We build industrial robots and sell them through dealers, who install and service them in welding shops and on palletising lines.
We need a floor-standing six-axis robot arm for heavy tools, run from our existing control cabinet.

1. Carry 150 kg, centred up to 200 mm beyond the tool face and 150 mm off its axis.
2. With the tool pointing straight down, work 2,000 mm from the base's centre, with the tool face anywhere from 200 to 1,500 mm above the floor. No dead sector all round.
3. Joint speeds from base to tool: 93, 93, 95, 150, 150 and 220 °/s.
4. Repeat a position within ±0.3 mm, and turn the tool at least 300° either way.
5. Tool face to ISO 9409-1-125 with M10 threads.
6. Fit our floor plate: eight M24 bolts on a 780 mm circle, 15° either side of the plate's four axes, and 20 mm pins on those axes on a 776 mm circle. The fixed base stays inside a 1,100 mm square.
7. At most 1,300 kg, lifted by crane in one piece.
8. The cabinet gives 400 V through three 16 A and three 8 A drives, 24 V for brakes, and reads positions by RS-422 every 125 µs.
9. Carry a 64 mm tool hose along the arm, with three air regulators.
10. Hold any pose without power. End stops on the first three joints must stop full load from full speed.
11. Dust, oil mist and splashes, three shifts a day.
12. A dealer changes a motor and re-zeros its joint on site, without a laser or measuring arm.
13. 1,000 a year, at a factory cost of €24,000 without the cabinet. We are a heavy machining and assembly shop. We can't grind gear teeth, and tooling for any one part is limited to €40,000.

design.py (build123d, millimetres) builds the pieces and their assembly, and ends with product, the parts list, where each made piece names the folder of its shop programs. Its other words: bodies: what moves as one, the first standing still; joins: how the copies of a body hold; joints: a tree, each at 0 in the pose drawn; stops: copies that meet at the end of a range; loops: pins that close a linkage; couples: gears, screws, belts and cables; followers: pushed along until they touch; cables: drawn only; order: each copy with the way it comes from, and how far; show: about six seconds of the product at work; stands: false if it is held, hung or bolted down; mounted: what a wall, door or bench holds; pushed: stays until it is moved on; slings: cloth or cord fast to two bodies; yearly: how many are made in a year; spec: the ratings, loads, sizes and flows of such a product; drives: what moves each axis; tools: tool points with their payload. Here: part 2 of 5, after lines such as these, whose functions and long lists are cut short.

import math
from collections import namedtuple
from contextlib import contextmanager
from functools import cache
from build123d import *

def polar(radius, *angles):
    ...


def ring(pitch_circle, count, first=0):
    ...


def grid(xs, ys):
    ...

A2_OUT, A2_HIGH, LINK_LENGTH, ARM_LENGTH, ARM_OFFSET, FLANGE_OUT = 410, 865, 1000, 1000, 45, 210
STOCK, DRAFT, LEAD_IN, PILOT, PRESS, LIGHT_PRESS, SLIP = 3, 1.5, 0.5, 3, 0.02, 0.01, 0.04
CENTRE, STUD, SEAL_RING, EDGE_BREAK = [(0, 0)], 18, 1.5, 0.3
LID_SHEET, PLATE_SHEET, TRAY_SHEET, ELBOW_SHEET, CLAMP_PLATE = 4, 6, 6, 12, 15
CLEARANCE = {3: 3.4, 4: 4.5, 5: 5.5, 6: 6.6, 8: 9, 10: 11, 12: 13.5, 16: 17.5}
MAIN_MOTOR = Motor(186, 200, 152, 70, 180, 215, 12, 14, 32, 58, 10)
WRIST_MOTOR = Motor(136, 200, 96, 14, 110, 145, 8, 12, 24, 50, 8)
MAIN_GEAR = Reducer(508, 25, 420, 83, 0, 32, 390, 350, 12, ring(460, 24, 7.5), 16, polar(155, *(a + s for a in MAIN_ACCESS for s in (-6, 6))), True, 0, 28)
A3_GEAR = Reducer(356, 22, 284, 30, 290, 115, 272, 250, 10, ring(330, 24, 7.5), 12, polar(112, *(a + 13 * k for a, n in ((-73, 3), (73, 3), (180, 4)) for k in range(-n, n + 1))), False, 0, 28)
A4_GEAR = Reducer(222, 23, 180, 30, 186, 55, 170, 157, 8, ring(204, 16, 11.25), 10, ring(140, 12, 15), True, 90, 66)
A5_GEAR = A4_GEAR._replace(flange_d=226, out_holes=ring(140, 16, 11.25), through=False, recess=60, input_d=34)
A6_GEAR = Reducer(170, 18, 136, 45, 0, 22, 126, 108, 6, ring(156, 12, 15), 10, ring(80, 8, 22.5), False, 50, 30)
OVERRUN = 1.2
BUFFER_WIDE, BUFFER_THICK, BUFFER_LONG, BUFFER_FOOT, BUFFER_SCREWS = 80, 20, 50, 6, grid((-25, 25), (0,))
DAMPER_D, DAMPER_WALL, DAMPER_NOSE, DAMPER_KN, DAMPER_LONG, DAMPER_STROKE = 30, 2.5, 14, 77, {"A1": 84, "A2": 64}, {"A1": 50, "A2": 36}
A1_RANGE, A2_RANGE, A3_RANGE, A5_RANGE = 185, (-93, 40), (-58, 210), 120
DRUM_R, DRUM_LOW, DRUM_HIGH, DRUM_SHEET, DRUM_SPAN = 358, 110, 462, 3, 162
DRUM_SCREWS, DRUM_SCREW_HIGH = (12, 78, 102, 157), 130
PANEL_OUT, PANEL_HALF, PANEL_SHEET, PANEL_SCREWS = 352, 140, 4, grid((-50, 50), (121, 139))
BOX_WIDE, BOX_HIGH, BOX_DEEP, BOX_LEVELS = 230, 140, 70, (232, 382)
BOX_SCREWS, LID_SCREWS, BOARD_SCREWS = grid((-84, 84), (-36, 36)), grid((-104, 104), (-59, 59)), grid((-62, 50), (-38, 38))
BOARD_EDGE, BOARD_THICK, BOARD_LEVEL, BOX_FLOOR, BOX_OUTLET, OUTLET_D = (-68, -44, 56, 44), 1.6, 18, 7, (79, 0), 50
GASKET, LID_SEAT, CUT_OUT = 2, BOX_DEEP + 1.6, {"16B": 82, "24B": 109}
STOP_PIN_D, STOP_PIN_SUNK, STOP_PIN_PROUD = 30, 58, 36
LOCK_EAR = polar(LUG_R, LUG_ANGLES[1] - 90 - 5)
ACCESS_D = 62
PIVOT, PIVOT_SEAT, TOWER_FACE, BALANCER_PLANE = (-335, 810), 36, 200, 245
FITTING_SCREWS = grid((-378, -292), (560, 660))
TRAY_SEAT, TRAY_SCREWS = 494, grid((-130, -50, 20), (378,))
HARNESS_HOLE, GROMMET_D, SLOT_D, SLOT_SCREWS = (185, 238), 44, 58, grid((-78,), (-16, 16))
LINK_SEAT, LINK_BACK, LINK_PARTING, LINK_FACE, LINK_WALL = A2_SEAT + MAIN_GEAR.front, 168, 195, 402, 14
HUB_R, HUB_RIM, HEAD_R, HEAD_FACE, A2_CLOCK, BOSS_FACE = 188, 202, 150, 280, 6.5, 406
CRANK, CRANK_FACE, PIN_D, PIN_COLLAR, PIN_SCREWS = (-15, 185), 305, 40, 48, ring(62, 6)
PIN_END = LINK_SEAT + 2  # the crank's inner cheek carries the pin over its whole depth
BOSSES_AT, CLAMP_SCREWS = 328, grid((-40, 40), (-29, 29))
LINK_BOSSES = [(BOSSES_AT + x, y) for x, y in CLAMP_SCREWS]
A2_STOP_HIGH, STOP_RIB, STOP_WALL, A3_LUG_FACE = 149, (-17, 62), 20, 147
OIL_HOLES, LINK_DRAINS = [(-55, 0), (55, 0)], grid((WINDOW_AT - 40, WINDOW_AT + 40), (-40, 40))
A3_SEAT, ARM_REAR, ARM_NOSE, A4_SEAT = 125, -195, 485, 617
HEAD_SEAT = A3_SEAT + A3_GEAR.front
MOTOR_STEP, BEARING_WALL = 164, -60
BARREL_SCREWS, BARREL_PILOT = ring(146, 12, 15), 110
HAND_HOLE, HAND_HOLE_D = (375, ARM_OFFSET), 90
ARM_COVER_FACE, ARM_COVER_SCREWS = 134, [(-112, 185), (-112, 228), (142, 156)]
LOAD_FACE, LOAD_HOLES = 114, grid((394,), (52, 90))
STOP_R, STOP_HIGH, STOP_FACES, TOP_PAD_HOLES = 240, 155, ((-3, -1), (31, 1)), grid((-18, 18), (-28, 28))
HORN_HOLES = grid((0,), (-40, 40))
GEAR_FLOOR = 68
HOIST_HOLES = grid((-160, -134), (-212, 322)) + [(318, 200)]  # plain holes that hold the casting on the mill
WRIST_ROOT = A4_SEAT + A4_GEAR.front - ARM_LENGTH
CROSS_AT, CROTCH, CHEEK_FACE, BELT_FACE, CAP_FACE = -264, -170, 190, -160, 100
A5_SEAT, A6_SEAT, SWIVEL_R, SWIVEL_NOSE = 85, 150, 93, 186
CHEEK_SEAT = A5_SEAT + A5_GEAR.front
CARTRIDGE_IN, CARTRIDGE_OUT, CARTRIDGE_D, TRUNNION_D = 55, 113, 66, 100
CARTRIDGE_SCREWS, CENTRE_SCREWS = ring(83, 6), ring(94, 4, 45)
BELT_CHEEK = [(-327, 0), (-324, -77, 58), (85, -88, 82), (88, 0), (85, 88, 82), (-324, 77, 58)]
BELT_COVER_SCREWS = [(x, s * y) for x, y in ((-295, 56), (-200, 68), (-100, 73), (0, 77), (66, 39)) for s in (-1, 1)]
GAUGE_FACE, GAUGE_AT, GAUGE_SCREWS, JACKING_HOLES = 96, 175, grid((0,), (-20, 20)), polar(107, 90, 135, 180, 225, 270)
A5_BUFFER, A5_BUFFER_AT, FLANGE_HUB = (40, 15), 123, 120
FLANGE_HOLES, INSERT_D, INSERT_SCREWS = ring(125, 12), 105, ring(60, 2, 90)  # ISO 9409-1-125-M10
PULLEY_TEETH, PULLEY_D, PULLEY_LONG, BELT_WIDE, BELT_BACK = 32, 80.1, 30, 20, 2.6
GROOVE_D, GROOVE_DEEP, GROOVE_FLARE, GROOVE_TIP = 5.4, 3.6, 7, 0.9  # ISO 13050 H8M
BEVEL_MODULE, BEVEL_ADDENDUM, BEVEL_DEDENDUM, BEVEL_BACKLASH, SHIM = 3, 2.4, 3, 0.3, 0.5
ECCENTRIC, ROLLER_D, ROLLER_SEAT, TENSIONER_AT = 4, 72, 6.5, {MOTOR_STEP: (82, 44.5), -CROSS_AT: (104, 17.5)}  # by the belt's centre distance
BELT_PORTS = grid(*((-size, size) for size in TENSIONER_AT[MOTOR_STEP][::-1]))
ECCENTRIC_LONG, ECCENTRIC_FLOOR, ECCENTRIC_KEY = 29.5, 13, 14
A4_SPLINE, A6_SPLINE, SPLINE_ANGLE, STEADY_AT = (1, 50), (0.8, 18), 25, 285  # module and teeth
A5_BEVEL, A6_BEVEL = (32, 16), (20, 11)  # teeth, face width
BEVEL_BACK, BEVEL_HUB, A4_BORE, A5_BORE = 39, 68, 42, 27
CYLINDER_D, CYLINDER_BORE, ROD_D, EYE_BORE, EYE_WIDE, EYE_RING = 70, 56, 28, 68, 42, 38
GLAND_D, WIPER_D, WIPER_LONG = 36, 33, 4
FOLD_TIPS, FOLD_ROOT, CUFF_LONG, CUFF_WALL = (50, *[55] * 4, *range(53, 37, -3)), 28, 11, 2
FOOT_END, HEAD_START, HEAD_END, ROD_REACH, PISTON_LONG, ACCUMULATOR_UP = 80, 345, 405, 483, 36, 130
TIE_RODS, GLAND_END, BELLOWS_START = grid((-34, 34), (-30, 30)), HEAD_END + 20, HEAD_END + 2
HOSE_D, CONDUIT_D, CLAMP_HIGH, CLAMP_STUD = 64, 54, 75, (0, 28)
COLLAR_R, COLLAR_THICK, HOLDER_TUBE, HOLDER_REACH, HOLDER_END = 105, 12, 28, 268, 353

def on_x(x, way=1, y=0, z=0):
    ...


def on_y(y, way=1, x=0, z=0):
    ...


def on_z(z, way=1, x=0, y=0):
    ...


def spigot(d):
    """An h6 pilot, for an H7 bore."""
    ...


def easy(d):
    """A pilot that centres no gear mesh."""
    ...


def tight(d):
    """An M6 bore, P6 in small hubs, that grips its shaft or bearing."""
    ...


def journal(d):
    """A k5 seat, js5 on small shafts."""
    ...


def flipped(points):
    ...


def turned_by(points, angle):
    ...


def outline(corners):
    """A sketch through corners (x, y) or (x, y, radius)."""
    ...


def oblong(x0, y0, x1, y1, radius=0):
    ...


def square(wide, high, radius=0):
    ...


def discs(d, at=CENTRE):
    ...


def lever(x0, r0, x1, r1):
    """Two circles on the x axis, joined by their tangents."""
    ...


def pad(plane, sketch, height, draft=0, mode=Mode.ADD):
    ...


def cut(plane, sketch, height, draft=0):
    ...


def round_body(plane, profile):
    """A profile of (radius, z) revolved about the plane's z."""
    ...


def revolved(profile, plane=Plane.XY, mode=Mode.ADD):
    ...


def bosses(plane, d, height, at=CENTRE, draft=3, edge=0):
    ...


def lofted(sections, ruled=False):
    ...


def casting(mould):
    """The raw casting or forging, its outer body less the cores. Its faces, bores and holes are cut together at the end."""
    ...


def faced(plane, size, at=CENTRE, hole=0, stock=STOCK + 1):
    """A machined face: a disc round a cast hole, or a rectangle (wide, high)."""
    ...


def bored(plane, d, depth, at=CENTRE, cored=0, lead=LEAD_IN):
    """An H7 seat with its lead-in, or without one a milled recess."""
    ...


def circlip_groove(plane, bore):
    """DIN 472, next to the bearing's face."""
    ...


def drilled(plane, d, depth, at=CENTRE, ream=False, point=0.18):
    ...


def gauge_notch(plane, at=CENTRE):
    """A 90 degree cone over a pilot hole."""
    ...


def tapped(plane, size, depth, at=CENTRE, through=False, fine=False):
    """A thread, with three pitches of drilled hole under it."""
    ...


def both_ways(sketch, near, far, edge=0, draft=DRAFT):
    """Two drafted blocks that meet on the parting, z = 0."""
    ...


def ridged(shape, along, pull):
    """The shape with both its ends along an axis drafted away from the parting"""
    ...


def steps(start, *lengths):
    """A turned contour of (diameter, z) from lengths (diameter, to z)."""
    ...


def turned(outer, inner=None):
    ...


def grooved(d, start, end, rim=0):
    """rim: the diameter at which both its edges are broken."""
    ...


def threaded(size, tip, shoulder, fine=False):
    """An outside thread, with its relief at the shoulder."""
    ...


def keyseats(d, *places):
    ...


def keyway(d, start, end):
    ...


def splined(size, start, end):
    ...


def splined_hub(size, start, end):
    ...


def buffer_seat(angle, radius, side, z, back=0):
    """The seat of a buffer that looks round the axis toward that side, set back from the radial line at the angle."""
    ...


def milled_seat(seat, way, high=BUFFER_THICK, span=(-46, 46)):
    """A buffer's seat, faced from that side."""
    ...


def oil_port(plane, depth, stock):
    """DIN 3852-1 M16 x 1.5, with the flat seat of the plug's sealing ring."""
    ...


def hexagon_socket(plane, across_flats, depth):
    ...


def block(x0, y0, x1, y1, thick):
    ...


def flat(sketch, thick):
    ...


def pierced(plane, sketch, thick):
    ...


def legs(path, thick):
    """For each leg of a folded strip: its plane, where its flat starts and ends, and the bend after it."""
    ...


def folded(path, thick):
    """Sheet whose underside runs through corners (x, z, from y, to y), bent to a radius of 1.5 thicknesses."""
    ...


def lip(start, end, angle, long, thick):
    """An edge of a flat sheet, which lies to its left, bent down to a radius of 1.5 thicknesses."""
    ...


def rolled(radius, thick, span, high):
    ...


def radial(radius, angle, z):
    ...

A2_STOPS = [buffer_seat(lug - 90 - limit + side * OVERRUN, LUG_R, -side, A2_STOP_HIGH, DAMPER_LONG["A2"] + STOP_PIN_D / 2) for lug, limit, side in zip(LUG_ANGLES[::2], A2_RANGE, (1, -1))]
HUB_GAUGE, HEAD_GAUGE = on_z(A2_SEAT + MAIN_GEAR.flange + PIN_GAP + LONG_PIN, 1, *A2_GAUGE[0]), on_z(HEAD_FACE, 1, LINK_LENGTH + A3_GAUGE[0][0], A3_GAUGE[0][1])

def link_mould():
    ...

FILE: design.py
def make_link_arm():
    hub, head, crank = on_z(LINK_SEAT, -1), on_z(HEAD_FACE, 1, LINK_LENGTH), on_z(CRANK_FACE, 1, *CRANK)
    with BuildPart() as part, casting(link_mould()):
        faced(hub.offset(PILOT), 380, hole=240)
        bored(hub.offset(PILOT), MAIN_GEAR.carrier, PILOT, cored=250)
        tapped(hub, MAIN_GEAR.out_screw, 29, flipped(turned_by(MAIN_GEAR.out_holes, A2_CLOCK)))
        bored(on_z(HEAD_SEAT - PILOT, -1, LINK_LENGTH), A3_GEAR.carrier, PILOT, cored=170)
        faced(head, 260, hole=150)
        drilled(head, CLEARANCE[A3_GEAR.out_screw], HEAD_FACE - HEAD_SEAT + 4, A3_GEAR.out_holes)
        tapped(head.offset(-11), 8, 22, OIL_HOLES, through=True)  # the oil ways go on through the reducer's carrier, where they are left off
        faced(crank, 86, stock=96)
        faced(hub.offset(PILOT), 114, flipped([CRANK]))
        bored(crank, PIN_COLLAR, CRANK_FACE - CRANK_SPACER_AT, cored=30)
        bored(on_z(LINK_SEAT - PILOT, -1, *CRANK), PIN_D - 0.6, CRANK_SPACER_AT - LINK_SEAT + PILOT + 1, cored=30, lead=0)
        bored(crank, PIN_D, CRANK_FACE - PIN_END + 1, cored=PIN_D - 0.6)
        for seat, depth in ((HUB_GAUGE, 25), (HEAD_GAUGE, 44)):
            faced(seat, 26)
            tapped(seat, 8, 10)
            drilled(seat, 5, depth)
        for seat in A2_STOPS:
            milled_seat(seat, -1, DAMPER_D + 2, STOP_RIB)
            tapped(seat, 8, 10)
        tapped(crank, 5, 12, PIN_SCREWS)
        faced(on_z(BOSS_FACE), 36, LINK_BOSSES)
        tapped(on_z(BOSS_FACE), 8, 16, LINK_BOSSES)
        drilled(on_z(LINK_BACK, -1), 6.6, LINK_WALL + 2, LINK_DRAINS)
        drilled(on_z(LINK_BACK, -1), STOP_PIN_D + 1, 40, flipped(LOCK_EAR))  # for A2's lock pin
    return part.part


# ---- Arm and barrel


def arm_section(x, low, high, half, corner, wall=0):
    """Flat sides, broad chamfers, and a low ridge along the parting."""
    low, high, half, corner = low + wall, high - wall, half - wall, corner - 0.6 * wall
    right = [(half - corner, low + 2, 22), (half, low + corner, 18), (half, high - corner, 18), (half - corner, high - 2, 22)]
    return on_x(x), outline([(0, low), *right, (0, high), *((-z, y, r) for z, y, r in right[::-1])])


@cache
def arm_mould():
    rows = ((-140, -215, 283, 108, 34), (150, -130, 219, 110, 38), (470, -56, 147, 101, 57))  # x, lower edge, upper edge, half width, chamfer
    axis = on_x(0, 1, ARM_OFFSET)
    with BuildPart() as outer:
        add(ridged(lofted([arm_section(*row) for row in rows]), Axis.X, Axis.Z))
        add(ridged(round_body(axis, [(0, 405), (88, 405), (112, 462, 30), (112, ARM_NOSE + 5), (0, ARM_NOSE + 5)]), Axis.X, Axis.Z))
        add(both_ways(outline([(ARM_REAR - 4, -240, 30), (-100, -236, 25), (-88, -180, 30), (-88, 290, 30), (-100, 352, 14), (ARM_REAR - 4, 362, 25)]), 82, 82, 9))
        add(both_ways(outline([(262, 150), (368, 150), (350, 229, 7), (286, 235, 7)]), 46, 46, 5))
        bosses(on_z(0), 366, A3_SEAT + STOCK, draft=DRAFT)
        pad(on_z(-70, -1), square(200, 200, 26), A3_SEAT + STOCK - 70, 3)
        bosses(on_z(-70, -1), HAND_HOLE_D + 22, 43, flipped([HAND_HOLE]))
        bosses(on_z(80), 30, ARM_COVER_FACE + STOCK - 80, ARM_COVER_SCREWS, 5)
        bosses(on_z(80), 30, LOAD_FACE + STOCK - 80, LOAD_HOLES, 5)
        for angle, side in STOP_FACES:
            pad(on_z(80), Rot(0, 0, angle) * Pos(STOP_R, -side * 21) * square(BUFFER_WIDE + 4, 50, 6), STOP_HIGH + BUFFER_THICK / 2 - 80, DRAFT)
    with BuildPart() as core:
        add(lofted([arm_section(*row, 13) for row in ((-44, -186, 261, 108, 35), rows[1], (455, -59, 150, 101, 56))]))
        add(ridged(round_body(axis, [(0, -100), (33, -100), (33, 440), (52, 440), (52, 560), (0, 560)]), Axis.X, Axis.Z))
        pad(on_x(ARM_REAR + 20, 1, ARM_OFFSET), square(140, 2 * MOTOR_STEP + 100, 48), BEARING_WALL - ARM_REAR - 20)
        add(lofted([arm_section(*row, 13) for row in ((-126, -210, 280, 108, 34), (BEARING_WALL, -190, 265, 108, 35))]))
        pad(on_z(-66), oblong(ARM_REAR + 20, -222, -120, 340, 12), 132)
        pad(on_z(-30), oblong(294, 120, 342, 214, 10), 60)
        add([ridged(round_body(on_x(ARM_REAR, -1, ARM_OFFSET + k * MOTOR_STEP), [(0, -30), (52, -30), (52, 70), (0, 70)]), Axis.X, Axis.Z) for k in (-1, 0, 1)])
        revolved([(0, GEAR_FLOOR - 11), (177, GEAR_FLOOR - 11, 14), (177, 110), (0, 110)], mode=Mode.SUBTRACT)  # the wall that keeps A3's oil from the belts
        cut(on_z(86), outline([(160, -20, 8), (288, -28, 20), (296, 70, 40), (256, 140, 20), (136, 100, 8)]), 20)  # a thicker wall under the stop posts
        revolved([(0, -190), (84, -190), (87, -88), (20, -84), (20, GEAR_FLOOR), (166, GEAR_FLOOR, 8), (166, 93, 8), (139, 93), (139, 100), (136, 190), (0, 190)])
        bosses(on_z(-60, -1), HAND_HOLE_D - 4, 110, flipped([HAND_HOLE]), DRAFT)
    return outer.part, [core.part]


A3_BUFFERS = [buffer_seat(angle, STOP_R, side, STOP_HIGH) for angle, side in STOP_FACES]


def make_arm():
    near, far, rear, nose = on_z(A3_SEAT), on_z(-A3_SEAT, -1), on_x(ARM_REAR, -1, ARM_OFFSET), on_x(ARM_NOSE, 1, ARM_OFFSET)
    wall, motors = on_x(BEARING_WALL, -1, ARM_OFFSET), grid((0,), (-MOTOR_STEP, 0, MOTOR_STEP))
    with BuildPart() as part, casting(arm_mould()):
        faced(near, 372, hole=260)
        bored(near, A3_GEAR.pilot, A3_GEAR.back + 4, cored=274)
        tapped(near, A3_GEAR.case_screw, 21, A3_GEAR.case_holes)
        tapped(on_y(234, 1, 318), 8, 11, TOP_PAD_HOLES)
        tapped(on_y(356, 1, -138), 8, 8, HORN_HOLES)
        tapped(on_x(-93, 1, 320), 12, 14)
        bored(on_z(GEAR_FLOOR), 47, 8, cored=40)
        for seat in A3_BUFFERS:
            milled_seat(seat, 1)
            tapped(seat, 6, 12, BUFFER_SCREWS)
        for level, size, depth, places in ((ARM_COVER_FACE, 6, 17, ARM_COVER_SCREWS), (LOAD_FACE, 10, 26, LOAD_HOLES)):
            faced(on_z(level), 32, places)
            tapped(on_z(level), size, depth, places, through=size == 10)
        faced(far, 270, hole=160)
        bored(far, MAIN_MOTOR.pilot, 6, cored=170)
        tapped(far, MAIN_MOTOR.screw, 20, ring(MAIN_MOTOR.pitch_circle, 4, 45))
        faced(on_z(-110, -1, *HAND_HOLE), 112, hole=80)
        bored(on_z(-110, -1, *HAND_HOLE), HAND_HOLE_D, 12, cored=82)
        bored(rear, WRIST_MOTOR.pilot, 21, motors, cored=104)
        tapped(rear, WRIST_MOTOR.screw, 15, [(x, y + step) for _, step in motors for x, y in ring(WRIST_MOTOR.pitch_circle, 4, 45)])
        bored(wall, 72, 13.5, cored=66)  # the long shafts' rear bearing floats
        tapped(rear, 20, 21, BELT_PORTS, through=True, fine=True)
        tapped(wall, 8, 17, BELT_PORTS[:2], through=True)
        bored(wall, 35, 10, motors[::2])
        bored(wall, 26, 17, motors[::2], lead=0)
        faced(nose, 232, hole=100, stock=6)
        bored(nose, BARREL_PILOT, 8, cored=104)
        tapped(nose, 10, 21, BARREL_SCREWS)
        for way in (1, -1):
            side_milled(on_z(way * 83, way), (ARM_REAR - 10, -way * 245), (ARM_REAR - 10, way * 370), 84)
            for level, holes in ((82, HOIST_HOLES[:4]), (46, HOIST_HOLES[4:])):
                drilled(on_z(way * level, way), 6.6, 18, [(x, way * y) for x, y in holes])
    return part.part


BARREL_PORT_ANGLES = 60, -60  # A4's filler and drain
BARREL_PORTS = [radial(108, angle, 60) for angle in BARREL_PORT_ANGLES]


def make_barrel():
    length = A4_SEAT - ARM_NOSE
    with BuildPart() as part:
        turned(steps(-6, (easy(BARREL_PILOT), 0), (226, length - 16), (222, length)), steps(-6, (84, 4), (90, 14), (176, length - 34), (A4_GEAR.pilot, length)))
        grooved(224, 8, 11, rim=226)
        drilled(on_z(0, -1), CLEARANCE[10], 16, BARREL_SCREWS)
        tapped(on_z(length), A4_GEAR.case_screw, 19, A4_GEAR.case_holes)
        for port in BARREL_PORTS:
            oil_port(port, 22, 6)
    return part.part


# ---- Wrist body, belt cover and swivel housing


def wrist_section(far, near, half, far_radius, near_radius):
    lean = 0.025 * half
    return [(-far, 0), (-far - lean, half, far_radius), (-near + lean, half, near_radius), (-near, 0), (-near + lean, -half, near_radius), (-far - lean, -half, far_radius)]


A5_BUFFERS = [buffer_seat(side * (A5_RANGE + OVERRUN), A5_BUFFER_AT, -side, 0, SWIVEL_R - 0.8 + A5_BUFFER[1]) for side in (-1, 1)]  # the swivel's nose meets them


@cache
def wrist_mould():
    rows = {WRIST_ROOT - 5: (-94, 94, 92, 88, 88), -290: (-96, 95, 92, 84, 84), -245: (-112, 99, 95, 66, 70), -200: (-132, 128, 96, 44, 46),
            -155: (-142, 166, 96, 28, 26), -110: (-144, 183, 96, 22, 16), -55: (-144, 189, 96, 22, 11), 0: (-144, 191, 96, 22, 9)}
    cross = on_z(0, 1, CROSS_AT)
    with BuildPart() as outer:
        add(lofted([(on_x(x), outline(wrist_section(*row))) for x, row in rows.items()]))
        add(Solid.revolve((on_x(0) * outline(wrist_section(*rows[0])[:4])).faces()[0], 180, Axis((0, 0, 0), (0, 0, -1))))
        cut(on_z(-200), outline([(WRIST_ROOT - 4.8, 0), (WRIST_ROOT - 2.6, 100), (WRIST_ROOT - 20, 100), (WRIST_ROOT - 20, -100), (WRIST_ROOT - 2.6, -100)]), 400)
        add(ridged(Solid.extrude((on_z(-84) * outline(BELT_CHEEK)).faces()[0], (0, 0, BELT_FACE + 84 - 5)), Axis.Z, Axis.Y))
        add(ridged(round_body(cross, [(0, 40), (54, 40), (49, CAP_FACE + 4), (0, CAP_FACE + 4)]), Axis.Z, Axis.Y))
        gap = [(CROTCH - 2, -SWIVEL_R - 6, 12), (130, -SWIVEL_R - 6), (130, CHEEK_SEAT - 2), (-128, CHEEK_SEAT - 2, 30), (CROTCH - 2, 98, 30)]
        upper = Solid.extrude_taper((on_y(100, -1) * outline(gap)).faces()[0], (0, -100, 0), 1.2)
        add([upper, upper.mirror(Plane.XZ)], mode=Mode.SUBTRACT)
        slope = [(p.X, p.Y) for p in (A5_BUFFERS[1].from_local_coords((x, 0)) for x in (-24, 40))]
        wedge = outline([(slope[0][0] + 1, 0), *slope, *flipped(slope[::-1])])
        add(ridged(Solid.extrude((on_z(-24) * wedge).faces()[0], (0, 0, 48)), Axis.Z, Axis.Y))
    with BuildPart() as core:
        add(lofted([(on_x(x), outline(wrist_section(*row))) for x, row in ((-296, (-72, 72, 72, 62, 62)), (-240, (-74, 80, 76, 30, 50)), (CROTCH - 16, (-74, 112, 76, 20, 30)))], True))
        cut(cross.offset(50), discs(96), 80)
        add(ridged(round_body(on_x(0), [(0, WRIST_ROOT - 60), (55, WRIST_ROOT - 60), (55, -280), (0, -280)]), Axis.X, Axis.Y))
        add(ridged(round_body(cross, [(0, -125), (30, -125), (30, -52), (52, -52, 6), (52, 56, 3), (33, 56), (33, 150), (0, 150)]), Axis.Z, Axis.Y))
        pocket = ridged(Solid.extrude((on_z(0) * lever(CROSS_AT, 52, 0, 67)).faces()[0], (0, 0, -215)), Axis.Z, Axis.Y)
        add(pocket.split(on_z(-CARTRIDGE_OUT, -1)))
    recess = ridged(round_body(Plane.XY, [(0, CHEEK_SEAT - 20), (26, CHEEK_SEAT - 20), (26, CHEEK_FACE - 7), (82, CHEEK_FACE - 7), (82, 187), (104, 187), (104, 240), (0, 240)]), Axis.Z, Axis.Y)
    return outer.part, [core.part, recess]


def make_wrist_body():
    root, cheek, floor = on_x(WRIST_ROOT, -1), on_z(CHEEK_FACE - 12), on_z(-CARTRIDGE_OUT, -1)
    with BuildPart() as part, casting(wrist_mould()):
        faced(root, 200, hole=100, stock=6)
        bored(root, 116, 9, cored=110)
        tapped(root, A4_GEAR.out_screw, 18, A4_GEAR.out_holes)
        faced(on_z(CAP_FACE, 1, CROSS_AT), 102, stock=24)
        bored(on_z(CAP_FACE, 1, CROSS_AT), 72, CAP_FACE - 55, cored=66)
        circlip_groove(on_z(BEVEL_HUB, 1, CROSS_AT), 72)
        faced(cheek, 168, stock=12)
        bored(cheek, A5_GEAR.recess, 44, cored=52)
        drilled(cheek, CLEARANCE[A5_GEAR.out_screw], 45, A5_GEAR.out_holes)
        tapped(cheek, 5, 12, CENTRE_SCREWS)
        for way in (1, -1):
            side_milled(on_y(way * 98, way), (-100, -way * (CHEEK_SEAT - 10)), (110, -way * (CHEEK_SEAT - 10)), 99)
        faced(on_z(BELT_FACE, -1), (430, 184), [(-120, 0)], stock=6)
        bored(floor, TRUNNION_D + 1, CARTRIDGE_OUT - SWIVEL_R, [(CROSS_AT, 0)], lead=0)
        bored(on_z(-SWIVEL_R, -1, CROSS_AT), CARTRIDGE_D, 41, cored=60)
        tapped(on_z(-SWIVEL_R, -1, CROSS_AT), 6, 13, CARTRIDGE_SCREWS)
        bored(floor, 118, 19, lead=0)
        bored(floor, 125, 13, cored=118)
        tapped(on_z(BELT_FACE, -1), 5, 12, BELT_COVER_SCREWS)
        for port in WRIST_PORTS:
            tapped(port, 8, 17, through=True)
        for seat in A5_BUFFERS:
            tapped(seat, 8, 10)
        along, aside = TENSIONER_AT[-CROSS_AT]
        tapped(floor, 8, 17, grid((CROSS_AT + along, -along), (aside,)), through=True)
    return part.part


WRIST_PORTS = [on_x(CROTCH - 0.8, 1, y, 42) for y in (-55, 55)]  # drain and filler of the cross gears


def side_milled(plane, start, end, depth):
    """The track of a 20 mm cutter that faces with its side."""
    with BuildSketch() as track:
        SlotCenterPoint((Vector(start) + Vector(end)) / 2, end, 20)
    cut(plane, track.sketch, -depth)


@cache
def belt_cover_mould():
    with BuildPart() as outer:
        pad(on_z(-STOCK), outline(BELT_CHEEK), 22 + STOCK, 3)
        fillet(outer.faces().sort_by(Axis.Z)[-1].edges(), 4)
    with BuildPart() as core:
        add([Pos(0, 0, -STOCK) * half for half in both_ways(oblong(-318, -71, 78, 71, 62), 15 + STOCK, 25, 3, 3)])
        cut(on_z(-STOCK), discs(18, BELT_COVER_SCREWS), 20)
    return outer.part, [core.part]


def make_belt_cover():
    with BuildPart() as part, casting(belt_cover_mould()):
        faced(on_z(0, -1), (430, 184), [(-120, 0)])
        drilled(on_z(22), CLEARANCE[5], 27, BELT_COVER_SCREWS)
        bored(on_z(22), 10, 7, BELT_COVER_SCREWS, lead=0)
    return part.part


@cache
def swivel_mould():
    with BuildPart() as outer:
        add(ridged(round_body(Plane.XY, [(0, -SWIVEL_R - 5), (88, -SWIVEL_R - 5, 18), (98, 0, 200), (99, 44, 12), (113, 58, 5), (113, A5_SEAT + 5), (0, A5_SEAT + 5)]), Axis.Z, Axis.Y))
        add(ridged(round_body(on_x(0), [(0, 20), (SWIVEL_R - 6, 20), (SWIVEL_R - 1, 110), (SWIVEL_R - 0.5, SWIVEL_NOSE + 5), (0, SWIVEL_NOSE + 5)]), Axis.X, Axis.Y))
        add([Plane.XZ * half for half in both_ways(oblong(150, 70, 188, GAUGE_FACE + STOCK + 1, 5), 32, 32)])
        pad(on_y(-84, -1), oblong(150, -30, 184, 30, 5), 11, 8)
    with BuildPart() as core:
        add(ridged(round_body(Plane.XY, [(0, -143), (30, -143), (30, -74), (77, -74, 12), (85, 50), (86, 143), (0, 143)]), Axis.Z, Axis.Y))
        add(ridged(round_body(on_x(0), [(0, 40), (74, 40), (78, 124, 8), (65, 128), (65, A6_SEAT + STOCK), (78, A6_SEAT + STOCK), (83, 243), (0, 243)]), Axis.X, Axis.Y))
    return outer.part, [core.part]


SWIVEL_PORTS = [Plane(on_x(0).location * radial(SWIVEL_R - 4, angle, 108).location) for angle in (-45, 45)]  # drain and filler of A5 and A6


def make_swivel_housing():
    seat, side, front = on_z(A5_SEAT), on_z(-SWIVEL_R, -1), on_x(A6_SEAT)
    with BuildPart() as part, casting(swivel_mould()):
        faced(seat, 232, hole=160, stock=8)
        bored(seat, A5_GEAR.pilot, A5_GEAR.back + 2, cored=170)
        tapped(seat, A5_GEAR.case_screw, 19, A5_GEAR.case_holes)
        drilled(seat, 5, 42, JACKING_HOLES)
        faced(on_z(GAUGE_FACE, 1, GAUGE_AT), 80, stock=5)
        tapped(on_z(GAUGE_FACE, 1, GAUGE_AT), 4, 6, GAUGE_SCREWS)
        drilled(on_z(GAUGE_FACE, 1, GAUGE_AT), CLEARANCE[8], 15)
        for port in SWIVEL_PORTS:
            oil_port(port, 15, 5)
        faced(side, 180, hole=56, stock=6)
        bored(side, CARTRIDGE_D, 21, cored=60)
        tapped(side, 6, 20, CARTRIDGE_SCREWS, through=True)
        faced(on_x(SWIVEL_NOSE), 206, hole=150, stock=6)
        faced(front, A6_GEAR.flange_d + 2, hole=124, stock=SWIVEL_NOSE - A6_SEAT + 1)
        bored(front, A6_GEAR.pilot, 26, cored=130)
        tapped(front, A6_GEAR.case_screw, 15, A6_GEAR.case_holes)
    return part.part


BOX_ROOM = [(sx * x, sy * y, 4) for sx, sy in ((1, 1), (-1, 1), (-1, -1), (1, -1)) for x, y in ((109, 51), (96, 51), (96, 64))[:: sx * sy]]


@cache
def make_lid_gasket():
    """Drawn free; the lid squeezes it by a fifth"""
    with BuildPart() as part:
        flat(square(BOX_WIDE, BOX_HIGH, 12), GASKET)
        pierced(on_z(GASKET), outline(BOX_ROOM) + discs(CLEARANCE[5], LID_SCREWS), GASKET)
    return part.part


@cache
def box_mould():
    with BuildPart() as outer:
        rim = on_z(BOX_DEEP + STOCK, -1)
        pad(rim, square(BOX_WIDE, BOX_HIGH, 12), BOX_DEEP + 2 * STOCK, DRAFT)
    with BuildPart() as core:
        pad(rim, outline(BOX_ROOM), BOX_DEEP + STOCK - BOX_FLOOR - 2, DRAFT)
        pad(on_z(BOX_DEEP + STOCK), square(BOX_WIDE + 20, BOX_HIGH + 20, 12), 25, 3)
        cut(on_z(BOX_FLOOR), discs(12, BOARD_SCREWS), BOARD_LEVEL + STOCK - BOX_FLOOR, 3)
    return outer.part, [core.part]


@cache
def make_junction_box():
    with BuildPart() as part, casting(box_mould()):
        for face in (on_z(0, -1), on_z(BOX_DEEP)):
            faced(face, (BOX_WIDE + 4, BOX_HIGH + 4))
        bored(on_z(0, -1), OUTLET_D, 10, [BOX_OUTLET], lead=0)
        drilled(on_z(0, -1), CLEARANCE[6], 10, BOX_SCREWS)
        bored(on_z(BOX_FLOOR + 3), 14, 3, BOX_SCREWS, lead=0)
        bored(on_z(BOARD_LEVEL + 4), 14, 4, BOARD_SCREWS, lead=0)
        tapped(on_z(BOARD_LEVEL), 3, 8, BOARD_SCREWS)
        tapped(on_z(BOX_DEEP), 5, 12, LID_SCREWS)
    return part.part


# ---- Wrist drive: shafts, pulleys and bevel gears


def groove_flank(inset=0):
    """One side of the groove on +x, from its floor outward: where the root's arc ends, and where the tip's begins and ends."""
    root, tip_circle, flare = PULLEY_D / 2 - GROOVE_DEEP + GROOVE_D / 2, PULLEY_D / 2 - GROOVE_TIP, math.radians(GROOVE_FLARE)
    normal = Vector(-math.sin(flare), math.cos(flare))
    tip = Vector(polar(tip_circle, GROOVE_FLARE + math.degrees(math.asin((GROOVE_D / 2 + GROOVE_TIP - root * math.sin(flare)) / tip_circle)))[0])
    return Vector(root - GROOVE_D / 2 + inset, 0), Vector(root, 0) + normal * (GROOVE_D / 2 - inset), tip - normal * (GROOVE_TIP + inset), tip + Vector(polar(GROOVE_TIP + inset, -10)[0])


def belt_grooves(plane, depth):
    floor, root, flank, tip = groove_flank()
    with BuildSketch() as groove:
        with BuildLine():
            RadiusArc(floor, root, GROOVE_D / 2)
            Line(root, flank)
            RadiusArc(flank, tip, -GROOVE_TIP)
            Polyline(tip, tip + Vector(0.07, 0.4), (tip.X + 2, 0))
            mirror(about=Plane.XZ)
        make_face()
    with PolarLocations(0, PULLEY_TEETH):
        add(Solid.extrude((plane * groove.sketch).faces()[0], plane.z_dir * -depth), mode=Mode.SUBTRACT)


@cache
def make_pulley(bore, sliding=False):
    """HTD 8M. The A4 pulley also carries the rear bearing of the A5 shaft; the A5 pulley slides on and is clamped by a nut."""
    with BuildPart() as part:
        inside = steps(0, (tight(bore), 20), (tight(55), PULLEY_LONG)) if bore == 50 else steps(0, (bore + LIGHT_PRESS if sliding else tight(bore), PULLEY_LONG))
        turned(steps(0, (bore + 10, 5), (88, 7), (PULLEY_D, PULLEY_LONG)), inside)
        belt_grooves(on_z(PULLEY_LONG), PULLEY_LONG - 7.5)
        keyway(bore, 0, PULLEY_LONG)
    return part.part


def make_input_pulley(bore):
    """Its flange is on the far side, so that each wrist belt runs between two flanges."""
    with BuildPart() as part:
        turned(steps(0, (bore + 6, 5), (PULLEY_D, PULLEY_LONG - 1.5), (88, PULLEY_LONG + 0.5)), steps(0, (tight(bore), PULLEY_LONG + 0.5)))
        belt_grooves(on_z(5, -1), PULLEY_LONG - 7)
        keyway(bore, 0, PULLEY_LONG + 0.5)
    return part.part

@cache
def make_eccentric():
    """Carries the roller on a belt's back and takes up 8 mm of belt. A hollow hexagon key turns and holds it, while a second key through the first tightens its screw."""
    top = on_z(ECCENTRIC_LONG, 1, ECCENTRIC)
    with BuildPart() as part:
        turned(steps(0, (42, ROLLER_SEAT), (journal(35), ECCENTRIC_LONG)))
        drilled(top, CLEARANCE[8], 30)
        bored(top, ECCENTRIC_KEY + 0.4, ECCENTRIC_LONG - ECCENTRIC_FLOOR, lead=0)
        hexagon_socket(top, ECCENTRIC_KEY + 0.1, 8)
    return part.part


@cache
def make_spacer(bore, outside, long):
    with BuildPart() as part:
        turned(steps(0, (outside, long)), steps(0, (bore, long)))
    return part.part


A4_PULLEY_AT, A5_PULLEY_AT = BEARING_WALL, BEARING_WALL - PULLEY_LONG
PINION_AT = ARM_LENGTH + CROSS_AT
SHAFT_KEY, SLEEVE_KEY, BEVEL_KEY, HUB_KEY, WHEEL_KEY = 15, 8, 32, 60, 44  # from a pulley's hub face, and from a bevel gear's apex
A4_SOCKET, A5_SHAFT_END, SLEEVE_END = ARM_NOSE - 4, PINION_AT - BEVEL_BACK - 10, -CARTRIDGE_OUT - 20
COUPLING_SCREW = on_x(21, 1, 0, WRIST_MOTOR.shaft_length / 2)


def make_belt_pinion(pulley_at):
    """Is drawn onto a motor's keyed shaft by a screw and runs in the arm's bearing wall; z = 0 is the motor's face."""
    teeth, wall = pulley_at - PULLEY_LONG - ARM_REAR, BEARING_WALL - ARM_REAR
    with BuildPart() as part:
        turned(steps(6, (42, teeth - 3), (88, teeth), (PULLEY_D, teeth + 23), (26, wall), (17 + LIGHT_PRESS, wall + 10)), steps(6, (WRIST_MOTOR.shaft, WRIST_MOTOR.shaft_length), (0, wall + 10)))
        drilled(on_z(wall + 10), CLEARANCE[8], wall + 11 - WRIST_MOTOR.shaft_length)
        belt_grooves(on_z(teeth + 23), 22.5)
        keyway(WRIST_MOTOR.shaft, 6, 42)
    return part.part


def make_coupling():
    """Goes warm onto the A6 motor's k6 shaft, with a set screw on the key; the A6 shaft plugs into its spline. z = 0 is the motor's face."""
    floor, (module, teeth) = WRIST_MOTOR.shaft_length, A6_SPLINE
    with BuildPart() as part:
        turned(steps(6, (42, floor + 14)), steps(6, (WRIST_MOTOR.shaft, floor), (module * (teeth - 2) + 0.2, floor + 14)))
        splined_hub(A6_SPLINE, 6, floor + 14)
        keyway(WRIST_MOTOR.shaft, 6, 42)
        tapped(COUPLING_SCREW, 6, 10, through=True)
    return part.part


def make_a4_shaft():
    start, end, (module, teeth) = A4_PULLEY_AT - 19, A4_SOCKET + 24, A4_SPLINE
    with BuildPart() as part:
        turned(steps(start, (journal(50), BEARING_WALL + 12), (58, A4_SOCKET - 15), (module * (teeth + 2), end)), steps(start, (A4_BORE, end)))
        grooved(module * (teeth - 2.5) - 0.2, A4_SOCKET - 15, A4_SOCKET - 1)  # the hob runs out here
        splined(A4_SPLINE, A4_SOCKET - 1, end)
        keyseats(50, A4_PULLEY_AT - SLEEVE_KEY)
    return part.part


def make_a5_shaft():
    start, end = A5_PULLEY_AT - PULLEY_LONG - 9, A5_SHAFT_END
    with BuildPart() as part:
        turned(steps(start, (35, start + 13), (35 - LIGHT_PRESS, A5_PULLEY_AT + 10), (38, PINION_AT - BEVEL_HUB), (journal(35), end)), steps(start, (A5_BORE, end - 5), (28, end)))
        threaded(35, start, start + 13, fine=True)
        keyseats(35, A5_PULLEY_AT - SLEEVE_KEY, PINION_AT - HUB_KEY)
    return part.part


def make_a6_shaft():
    """A steady bearing at half its length, seated by a hard rubber ring in the A5 shaft's drawn bore, puts its whirling speed above 12,000 rpm."""
    start, (module, teeth) = ARM_REAR + WRIST_MOTOR.shaft_length + 2, A6_SPLINE
    with BuildPart() as part:
        turned(steps(start, (module * (teeth + 2), start + 26), (20, STEADY_AT), (journal(20), STEADY_AT + 4), (21, A5_SHAFT_END - 14), (20, A5_SHAFT_END), (journal(17), PINION_AT - 24)))
        grooved(module * (teeth - 2.5) - 0.2, start + 15, start + 26)  # the hob runs out here
        splined(A6_SPLINE, start, start + 15)
        keyseats(17, PINION_AT - BEVEL_KEY)
    return part.part


@cache
def make_cross_shaft():
    outer_pulley = -CARTRIDGE_OUT - PULLEY_LONG
    with BuildPart() as part:
        turned(steps(outer_pulley - 29, (journal(17), outer_pulley + 10), (20, BEVEL_BACK), (journal(17), BEVEL_HUB)))
        keyseats(17, outer_pulley - SHAFT_KEY, HUB_KEY)
    return part.part


def bevel_flank(teeth):
    """Rays from the apex along one flank of the gap on +x, root first: the involute of a mitre gear's back cone."""
    cone, pressure = BEVEL_MODULE * teeth / math.sqrt(2), math.radians(20)
    involute, rays = lambda angle: math.tan(angle) - angle, []
    for k in range(6):
        height = -BEVEL_DEDENDUM + (BEVEL_DEDENDUM + BEVEL_ADDENDUM + 1) * k / 5
        half = (math.pi * BEVEL_MODULE + BEVEL_BACKLASH) / (4 * cone) - involute(pressure) + involute(math.acos(min(1, cone * math.cos(pressure) / (cone + height))))
        radius, turn = (cone + height) / math.sqrt(2), half * math.sqrt(2)
        rays.append((radius * math.cos(turn), radius * math.sin(turn), (height - cone) / math.sqrt(2)))
    return rays


def bevel_teeth(plane, teeth, face):
    flank = [Vector(p) for p in bevel_flank(teeth)]
    flank.append(flank[-1] + Vector(2, 0, 2))
    section = flank + [Vector(p.X, -p.Y, p.Z) for p in flank[::-1]]
    gap = Solid.make_loft([Wire.make_polygon([p * (depth * teeth / -p.Z) for p in section]) for depth in (0.75, 1.8)], True)
    with PolarLocations(0, teeth):
        add(gap, mode=Mode.SUBTRACT)


def bevel_cones(teeth, face):
    """(diameter, z) of the blank at the foot of the heel, the tips of heel and toe, and the foot of the toe."""
    cone = BEVEL_MODULE * teeth / math.sqrt(2)
    corners = (cone, -4.5), (cone, BEVEL_ADDENDUM), (cone - face, BEVEL_ADDENDUM * (1 - face / cone)), (cone - face, -3.27)
    return [(round((along + up) * math.sqrt(2), 1), round((up - along) / math.sqrt(2), 1)) for along, up in corners]


def bevel_gear(size, hub, bore):
    """A bought mitre gear with ground Zerol teeth, whose lengthwise curve is left off"""
    back, heel, toe, front = bevel_cones(*size)
    outside = hub + [(hub[-1][0], back[1]), back, heel, toe]
    turned(outside, [(bore, hub[0][1]), (bore, front[1]), front, toe])
    bevel_teeth(Plane.XY, *size)


def make_a5_bevel(bore):
    with BuildPart() as part:
        bevel_gear(A5_BEVEL, steps(-BEVEL_HUB, (journal(50), 12 + SHIM - BEVEL_HUB)) + [(62, 12 + SHIM - BEVEL_HUB)], tight(bore))
        keyway(bore, -BEVEL_HUB, -BEVEL_BACK)
    return part.part


@cache
def make_a6_pinion():
    with BuildPart() as part:
        bevel_gear(A6_BEVEL, [(27, SHIM - BEVEL_BACK)], tight(17))
        keyway(17, -BEVEL_BACK, -24)
    return part.part


@cache
def make_a6_wheel():
    with BuildPart() as part:
        bevel_gear(A6_BEVEL, [(44, SHIM - CARTRIDGE_IN)], tight(30))
        keyway(30, -CARTRIDGE_IN, -20)
    return part.part


@cache
def make_gear_sleeve():
    """Carries an A6 bevel wheel. One shaft seal runs on it, and another in its mouth runs on the cross shaft."""
    with BuildPart() as part:
        turned(steps(SLEEVE_END, (journal(35), SHIM - CARTRIDGE_IN), (30 + PRESS, -26)), steps(SLEEVE_END, (28, SLEEVE_END + 5), (22, -26)))
        keyseats(35, -CARTRIDGE_OUT - SLEEVE_KEY)
        keyseats(30, -WHEEL_KEY)
    return part.part


@cache
def make_cartridge():
    with BuildPart() as part:
        turned(steps(-CARTRIDGE_OUT, (TRUNNION_D + PRESS, -SWIVEL_R), (CARTRIDGE_D - SLIP, -CARTRIDGE_IN)),
               steps(-CARTRIDGE_OUT, (55, 10 - CARTRIDGE_OUT), (50, 18 - CARTRIDGE_OUT), (47, -CARTRIDGE_IN - 10), (55, -CARTRIDGE_IN)))
        drilled(on_z(-CARTRIDGE_OUT, -1), CLEARANCE[6], 22, CARTRIDGE_SCREWS)
        bored(on_z(-CARTRIDGE_OUT, -1), 11, 6, CARTRIDGE_SCREWS, lead=0)
    return part.part


def make_pinion_carrier():
    root = WRIST_ROOT - CROSS_AT
    with BuildPart() as part:
        turned(steps(root - 7, (A4_GEAR.recess - SLIP, root), (116 + 4 * PRESS, root + 9)), steps(root - 7, (66, -BEVEL_HUB), (72, root + 9)))
    return part.part


def make_centre_cover():
    with BuildPart() as part:
        turned(steps(CHEEK_SEAT - 6, (A5_GEAR.recess - SLIP, CHEEK_FACE - 12), (112, CHEEK_FACE - 1)))
        drilled(on_z(CHEEK_FACE - 1), CLEARANCE[5], 13, CENTRE_SCREWS)
        bored(on_z(CHEEK_FACE - 1), 9.5, 5, CENTRE_SCREWS, lead=0)
    return part.part


A6_FACE = A6_SEAT + A6_GEAR.front


def make_tool_flange():
    """ISO 9409-1-125-M10: rim 160 h8, eleven threads and a 10 H7 pin hole."""
    face, floor = on_z(FLANGE_OUT), on_z(FLANGE_OUT - 16)
    with BuildPart() as part:
        turned(steps(A6_FACE - 5, (A6_GEAR.recess - SLIP, A6_FACE), (FLANGE_HUB, A6_FACE + 8), (168, SWIVEL_NOSE + 2), (2 * COLLAR_R, 198), (160 - SLIP, FLANGE_OUT)),
               steps(A6_FACE - 5, (0, FLANGE_OUT - 16), (INSERT_D, FLANGE_OUT)))
        tapped(face, 10, 15, FLANGE_HOLES[1:])
        drilled(face, 10, 12, FLANGE_HOLES[:1], ream=True)
        drilled(floor, CLEARANCE[10], 24, A6_GEAR.out_holes)
        bored(floor, 17, 11, A6_GEAR.out_holes, lead=0)
        tapped(floor, 4, 10, INSERT_SCREWS)
        gauge_notch(radial(FLANGE_HUB / 2, 90, GAUGE_AT))
        drilled(radial(80, 105, FLANGE_OUT - 6), 5, 6, point=0.3)
    return part.part


def make_flange_insert():
    """Covers the flange's screws and holds the 80 H7 recess of ISO 9409-1."""
    with BuildPart() as part:
        turned(steps(FLANGE_OUT - 16, (INSERT_D - SLIP, FLANGE_OUT)), steps(FLANGE_OUT - 16, (0, FLANGE_OUT - 8), (80, FLANGE_OUT)))
        drilled(on_z(FLANGE_OUT - 8), CLEARANCE[4], 9, INSERT_SCREWS)
        bored(on_z(FLANGE_OUT - 8), 8, 4, INSERT_SCREWS, lead=0)
    return part.part


def make_gauge_holder():
    with BuildPart() as part:
        flat(square(22, 54, 5), 8)
        drilled(on_z(8), CLEARANCE[4], 9, GAUGE_SCREWS)
        tapped(on_z(8), 8, 8, through=True)
    return part.part


# ---- Counterbalance

BLOCK_THICK, TUBE_SEAT, EYE_NECK, OIL_WAY, HEAD_TOP, FOOT_TOP, GUARD_FOOT = 84, 6, 78, 378, 165, 54, 18
TUBE_SOCKET = 14  # in the head; deep enough that the piston stays clear of it when A2's damper has folded
VALVE_PORTS, GAUGE_PORT, GUARD_SCREWS = (86, 118), 55, grid((0,), (-22, 22))
BURST_PORT = on_z(-BLOCK_THICK / 2, -1, OIL_WAY, VALVE_PORTS[0])
GUARD_SEATS = (OIL_WAY, HEAD_TOP), (GUARD_FOOT, FOOT_TOP)
FOOT_NIPPLE, NECK_CLAMP, EYE_SCREW, PISTON_SCREW = on_y(FOOT_TOP, 1, -10), on_y(46, 1, 66), on_z(EYE_WIDE / 2, 1, 18 - EYE_NECK), on_x(28, 1, 0, 23)
# ISO 9974-1 ports, each shut by a bonded sealing ring on a milled face: accumulator, oil way plug, bursting disc, gauge and two charging valves.
# The disc blows toward the column, away from whoever is filling
HEAD_PORTS = [(22, 24, on_x(HEAD_START, -1, ACCUMULATOR_UP)), (16, 14, on_y(HEAD_TOP, 1, OIL_WAY)), (16, 14, BURST_PORT), *((10, 13, on_z(BLOCK_THICK / 2, 1, OIL_WAY, y)) for y in (GAUGE_PORT, *VALVE_PORTS))]


def forged_eye(corners, thick):
    """A drop forging, with its eye sunk from both sides."""
    with BuildPart() as blank:
        add(both_ways(outline(corners + [(x, -y, r) for x, y, r in corners[::-1]]), thick / 2 + 2, thick / 2 + 2, 3, 5))
        for way in (1, -1):
            revolved([(0, 4), (20, 4, 4), (25, thick / 2 + 3), (0, thick / 2 + 3)], on_z(0, way), Mode.SUBTRACT)
    return blank.part, []


def make_cylinder_foot():
    face, top, race = on_x(FOOT_END), on_z(BLOCK_THICK / 2), (EYE_RING - 1) / 2
    with BuildPart() as part, casting(forged_eye([(-58, -58, 57), (28, -58, 30), (50, -49, 20), (FOOT_END + 3.8, -49, 8)], BLOCK_THICK)):
        for side, bore, depth in ((top, ACCESS_D, 10), (on_z(-BLOCK_THICK / 2, -1), EYE_BORE, BLOCK_THICK / 2 + race)):
            faced(side, (146, 114), [(14, 0)])
            bored(side, bore, depth, cored=40 * (side is top))
        bored(top, 60, BLOCK_THICK / 2 - race + 1, lead=0)
        circlip_groove(on_z(-race, -1), EYE_BORE)
        tapped(FOOT_NIPPLE, 10, 10, fine=True)
        drilled(FOOT_NIPPLE, 5, 25)
        faced(NECK_CLAMP, 28)
        tapped(NECK_CLAMP, 10, STUD + 1)
        faced(on_y(FOOT_TOP), (80, 90), [(10, 0)], stock=5)
        tapped(on_y(FOOT_TOP, 1, GUARD_FOOT), 8, 14, GUARD_SCREWS)
        faced(face, (90, 100), stock=6)
        bored(face, CYLINDER_D, TUBE_SEAT)
        tapped(face, 10, 19, [p[::-1] for p in TIE_RODS])
        drilled(face.offset(-TUBE_SEAT), 5, 20)  # vent of the piston's dry side
        drilled(top, 5, BLOCK_THICK / 2, [(56, 0)])
        tapped(top, 10, 13, [(56, 0)])
    return part.part


def make_cylinder_head():
    rear, side, top = on_x(HEAD_START, -1), on_z(BLOCK_THICK / 2, 1, OIL_WAY), on_y(HEAD_TOP, 1, OIL_WAY)
    with BuildPart() as part:
        block(HEAD_START, -46, HEAD_END, HEAD_TOP, BLOCK_THICK)
        bored(rear, CYLINDER_D, TUBE_SOCKET)
        bored(rear.offset(-TUBE_SOCKET), 40, 15)
        bored(rear.offset(-TUBE_SOCKET - 15), GLAND_D, 32)
        drilled(rear, CLEARANCE[10], 61, [p[::-1] for p in TIE_RODS])
        drilled(rear.offset(-TUBE_SOCKET), 5, 20, [(0, 24.5)])  # oil ways
        drilled(top, 12, HEAD_TOP - 24.5)
        tapped(top, 8, 14, GUARD_SCREWS)
        drilled(side, 5, BLOCK_THICK / 2, grid((0,), (GAUGE_PORT, *VALVE_PORTS)))
        drilled(BURST_PORT, 8, BLOCK_THICK / 2)
        for size, depth, port in HEAD_PORTS:
            tapped(port, size, depth, fine=True)
    return part.part


def make_cylinder_tube():
    start, end = FOOT_END - TUBE_SEAT, HEAD_START + TUBE_SOCKET - 1
    with BuildPart() as part:
        turned(steps(start, (CYLINDER_D - SLIP, start + 10), (CYLINDER_D + 2, HEAD_START - 5), (CYLINDER_D - SLIP, end)), steps(start, (CYLINDER_BORE, end)))
    return part.part


def make_gland():
    start = HEAD_START + TUBE_SOCKET + 10
    with BuildPart() as part:
        turned(steps(start, (39.8, start + 5), (GLAND_D + PRESS, GLAND_END)), steps(start, (ROD_D, GLAND_END - WIPER_LONG), (WIPER_D, GLAND_END)))
    return part.part


PISTON_SEAT, PISTON_THREAD = PISTON_LONG - ROD_REACH, 22


def make_piston_rod():
    """Piston and eye are tightened on its shoulders to 50 kN, over twice the pull, and locked by set screws."""
    with BuildPart() as part:
        turned(steps(PISTON_SEAT - PISTON_THREAD, (20, PISTON_SEAT), (ROD_D - 0.06, -EYE_NECK), (20, 30 - EYE_NECK)))
        threaded(20, PISTON_SEAT - PISTON_THREAD, PISTON_SEAT, fine=True)
        threaded(20, 30 - EYE_NECK, -EYE_NECK, fine=True)
        for way in (1, -1):  # 24 across flats
            side_milled(on_x(way * ROD_D / 2, way, 0, -EYE_NECK - CUFF_LONG - 15), (0, -22), (0, 22), 2)
    return part.part


def make_piston():
    """Its thread is blind, so that no oil passes the seal along it."""
    with BuildPart() as part:
        turned(steps(0, (CYLINDER_BORE - 0.2, PISTON_LONG)))
        grooved(46, 7, 15)
        tapped(on_z(PISTON_LONG), 20, PISTON_THREAD + 2.5, fine=True)
        tapped(PISTON_SCREW, 6, 20, through=True)
        drilled(on_z(0, -1), 6, 8, ring(32, 2))  # for a pin spanner
    return part.part


def make_rod_eye():
    with BuildPart() as part, casting(forged_eye([(-EYE_NECK - 4, -19, 6), (-10, -47, 45), (47, -47, 44)], EYE_WIDE)):
        for way in (1, -1):
            faced(on_z(way * EYE_WIDE / 2, way), (132, 96), [(-17, 0)])
        faced(on_x(-EYE_NECK, -1), (44, 44), stock=5)
        bored(on_z(EYE_WIDE / 2), EYE_BORE - PRESS, (EYE_WIDE + EYE_RING - 1) / 2)
        bored(on_z(-EYE_WIDE / 2, -1), 60, 4, lead=0)
        tapped(on_x(-EYE_NECK, -1), 20, 32, fine=True)
        tapped(EYE_SCREW, 6, 13, through=True)
    return part.part


def make_crank_pin():
    """Its shoulder holds the bearing's inner ring against the spacer, and grease reaches the ring's groove through it."""
    head = on_z(CRANK_FACE + 6)
    with BuildPart() as part:
        turned(steps(PIN_END, (PIN_D - LIGHT_PRESS, BALANCER_PLANE + EYE_RING / 2), (spigot(PIN_COLLAR), CRANK_FACE), (74, CRANK_FACE + 6)))
        drilled(head, CLEARANCE[5], 7, PIN_SCREWS)
        tapped(head, 10, 10, fine=True)
        drilled(head, 6, CRANK_FACE + 8 - BALANCER_PLANE)
        drilled(on_x(PIN_D / 2, 1, 0, BALANCER_PLANE), 3, PIN_D / 2)
    return part.part


CRANK_SPACER_AT = BALANCER_PLANE - 23
PIVOT_SPACER, CRANK_SPACER = [(PIN_D + 0.2, PIN_COLLAR - 0.2, BALANCER_PLANE - EYE_RING / 2 - seat) for seat in (TOWER_FACE, CRANK_SPACER_AT)]


def make_pivot_pin():
    inner_ring = BALANCER_PLANE + EYE_RING / 2
    with BuildPart() as part:
        turned(steps(TOWER_FACE - 80, (PIVOT_SEAT + 4 * PRESS, TOWER_FACE), (journal(PIN_D), inner_ring), (PIN_COLLAR, inner_ring + 8)))
        tapped(on_z(inner_ring + 8), 16, 24)  # for a puller
    return part.part


# ---- Sheet metal

GUARD_PATH = [(x, z, -32, 32) for x, z in ((4, FOOT_TOP), (44, FOOT_TOP), (44, 205), (84, 226), (290, 226), (348, HEAD_TOP), (HEAD_END - 4, HEAD_TOP))]
PANEL_PATH = [(x, z, DRUM_LOW + 1, DRUM_HIGH - 4) for x, z in ((-PANEL_HALF, 45), (-PANEL_HALF, 0), (PANEL_HALF, 0), (PANEL_HALF, 45))]
ELBOW_PATH = [(52, 540, -66, 12), (96, 450, -26, 60), (208, 400, 6, 91), (340, 228, 35, 107), (340, LOAD_FACE, 35, 107), (414, LOAD_FACE, 35, 107)]
TRAY_PATH = [(x, z, -420, front) for x, z, front in ((358, 0, 105), (585, 0, 45), (585, 30, 45))]
VALVE_PATH = [(x, z, -390, -10) for x, z in ((400, 160), (400, TRAY_SHEET), (445, TRAY_SHEET))]
VALVE_SCREWS, VALVES, TRAY_POST = grid((430,), (-295, -60)), grid((65,), (-345, -245, -135)), (445, 62)
SLOT_PATH, SLOT_CLAMP = [(x, z, -27, 27) for x, z in ((-92, 0), (-48, 0), (-48, 85))], (62, -13)
CONNECTORS, COUPLERS, ROUND_SOCKET = [(-160, 624), (-100, 624)], [(-345, 655), (-335, 595), (-255, 668)], (-222, 630)


def make_accumulator_guard():
    with BuildPart() as part:
        folded(GUARD_PATH, 4)
        for x, z in GUARD_SEATS:
            pierced(on_z(z + 4, 1, x), discs(CLEARANCE[8], GUARD_SCREWS), 4)
        pierced(on_z(HEAD_TOP + 4, 1, OIL_WAY), discs(25), 4)
    return part.part


def make_drum_half(side):
    with BuildPart() as part:
        rolled(DRUM_R, DRUM_SHEET, DRUM_SPAN - 0.2, DRUM_HIGH - DRUM_LOW)
        for angle in DRUM_SCREWS:
            pierced(radial(DRUM_R + DRUM_SHEET, angle - 0.2 if side > 0 else DRUM_SPAN - angle, DRUM_SCREW_HIGH - DRUM_LOW), discs(7), DRUM_SHEET)
    return part.part


def make_rear_panel():
    face = on_z(PANEL_SHEET)
    with BuildPart() as part:
        folded(PANEL_PATH, PANEL_SHEET)
        pierced(face, discs(CLEARANCE[8], PANEL_SCREWS) + discs(OUTLET_D + 3, grid(BOX_OUTLET[:1], BOX_LEVELS)), PANEL_SHEET)
        pierced(face, discs(CLEARANCE[6], [(x, y + level) for level in BOX_LEVELS for x, y in BOX_SCREWS]), PANEL_SHEET)
    return part.part


def connector_screws(size):
    return grid((-16, 16), [side * (CUT_OUT[size] + 21) / 2 for side in (-1, 1)])


def connector_seat(plane, thick, size="16B"):
    """Panel cut-out of a bulkhead housing to EN 175301-801."""
    pierced(plane, square(35, CUT_OUT[size], 3), thick)
    tapped(plane, 4, thick, connector_screws(size), through=True)


def make_box_lid(size):
    with BuildPart() as part:
        flat(square(BOX_WIDE, BOX_HIGH, 12), LID_SHEET)
        pierced(on_z(LID_SHEET), discs(CLEARANCE[5], LID_SCREWS), LID_SHEET)
        connector_seat(on_z(LID_SHEET).rotated((0, 0, 90)), LID_SHEET, size)
    return part.part


def make_fitting_plate():
    with BuildPart() as part:
        flat(outline([(*p, 8) for p in ((-398, 538), (-215, 538), (-190, 563), (-62, 563), (-62, 690), (-398, 690))]), PLATE_SHEET)
        pierced(on_z(PLATE_SHEET), discs(CLEARANCE[8], FITTING_SCREWS) + discs(CLEARANCE[10], [*COUPLERS, ROUND_SOCKET]), PLATE_SHEET)
        for place in CONNECTORS:
            connector_seat(on_z(PLATE_SHEET, 1, *place), PLATE_SHEET)
    return part.part


def make_valve_tray():
    with BuildPart() as part:
        folded(TRAY_PATH, TRAY_SHEET)
        pierced(on_z(TRAY_SHEET), discs(CLEARANCE[8], [p[::-1] for p in TRAY_SCREWS] + VALVE_SCREWS) + discs(CLEARANCE[10], [TRAY_POST]), TRAY_SHEET)
    return part.part


def leg_face(path, leg, thick=4):
    return legs(path, thick)[leg][0].offset(thick)


def make_valve_panel():
    with BuildPart() as part:
        folded(VALVE_PATH, 4)
        pierced(leg_face(VALVE_PATH, 1), discs(CLEARANCE[8], [(x - VALVE_PATH[1][0], y) for x, y in VALVE_SCREWS]), 4)
        pierced(leg_face(VALVE_PATH, 0), discs(CLEARANCE[10], VALVES), 4)
    return part.part


def make_conduit_bracket():
    with BuildPart() as part:
        folded(SLOT_PATH, 4)
        pierced(on_z(4), discs(CLEARANCE[6], SLOT_SCREWS), 4)
        pierced(leg_face(SLOT_PATH, 1), discs(CLEARANCE[10], [SLOT_CLAMP]), 4)
    return part.part


ELBOW_CLAMPS = {0: (26, -16), 3: (36, 62)}  # by leg: the hose clamp and the conduit's post


def make_elbow_bracket():
    with BuildPart() as part:
        folded(ELBOW_PATH, ELBOW_SHEET)
        pierced(on_z(LOAD_FACE + ELBOW_SHEET), discs(CLEARANCE[10], LOAD_HOLES), ELBOW_SHEET)
        for leg, place in ELBOW_CLAMPS.items():
            pierced(leg_face(ELBOW_PATH, leg, ELBOW_SHEET), discs(CLEARANCE[10], [place]), ELBOW_SHEET)
    return part.part


COVER_FOLD = (156, 224), (16, 257)


def make_cable_cover():
    with BuildPart() as part:
        flat(outline([(-138, 160, 6), (-50, 190, 60), (55, 186, 60), (128, 140, 6), (156, 140, 6), *COVER_FOLD, (-138, 268, 6)]), 3)
        lip(*COVER_FOLD, 90, 24, 3)
        pierced(on_z(3), discs(CLEARANCE[6], ARM_COVER_SCREWS), 3)
    return part.part


# ---- Hose package


def make_clamp_plate():
    with BuildPart() as part:
        flat(square(104, 82, 8), CLAMP_PLATE)
        drilled(on_z(CLAMP_PLATE), CLEARANCE[8], CLAMP_PLATE + 1, CLAMP_SCREWS)
        tapped(on_z(CLAMP_PLATE), 10, CLAMP_PLATE, [CLAMP_STUD], through=True)
    return part.part


POST_LONG = 54


@cache
def make_clamp_post():
    with BuildPart() as part:
        turned(steps(0, (30, POST_LONG)))
        tapped(on_z(POST_LONG), 10, STUD + 3)
        tapped(on_z(0, -1), 10, 17)
    return part.part


def make_collar(tongue):
    """Half of the clamp round the flange; one half carries the tube."""
    with BuildPart() as part:
        shape = discs(2 * COLLAR_R + 24) + oblong(-14, -COLLAR_R - 32, 14, COLLAR_R + 32, 3)
        if tongue:
            shape += outline([(60, -100), (186, -24, 3), (186, 24, 3), (60, 100)]) - oblong(140, -HOLDER_TUBE / 2, 200, HOLDER_TUBE / 2)
        flat((shape - discs(2 * COLLAR_R)) & oblong(1, -200, 200, 200), COLLAR_THICK)
        ears = grid((0,), (-COLLAR_R - 22, COLLAR_R + 22))
        if tongue:
            tapped(on_x(1, -1, 0, COLLAR_THICK / 2), 6, 13, ears, through=True)
        else:
            drilled(on_x(1, -1, 0, COLLAR_THICK / 2), CLEARANCE[6], 14, ears)
    return part.part


def make_holder_tube():
    with BuildPart() as part:
        pad(on_z(140), discs(HOLDER_TUBE) - discs(HOLDER_TUBE - 5), HOLDER_END - 140)
    return part.part


def make_resolver_board():
    with BuildPart() as part:
        flat(oblong(*BOARD_EDGE) - discs(3.2, BOARD_SCREWS), BOARD_THICK)
    return part.part


# ---- Bought: servomotors


def tube(inner, outer, start, end, plane=Plane.XY, mode=Mode.ADD):
    revolved([(inner / 2, start), (outer / 2, start), (outer / 2, end), (inner / 2, end)], plane, mode)


def notched(size, notch):
    corner = [(size / 2, notch - 5, 3), (size / 2 - 6, notch), (notch, notch, 9), (notch, size / 2 - 6), (notch - 5, size / 2, 3)]
    return outline([(*turned_by([c[:2]], 90 * k)[0], *c[2:]) for k in range(4) for c in corner])
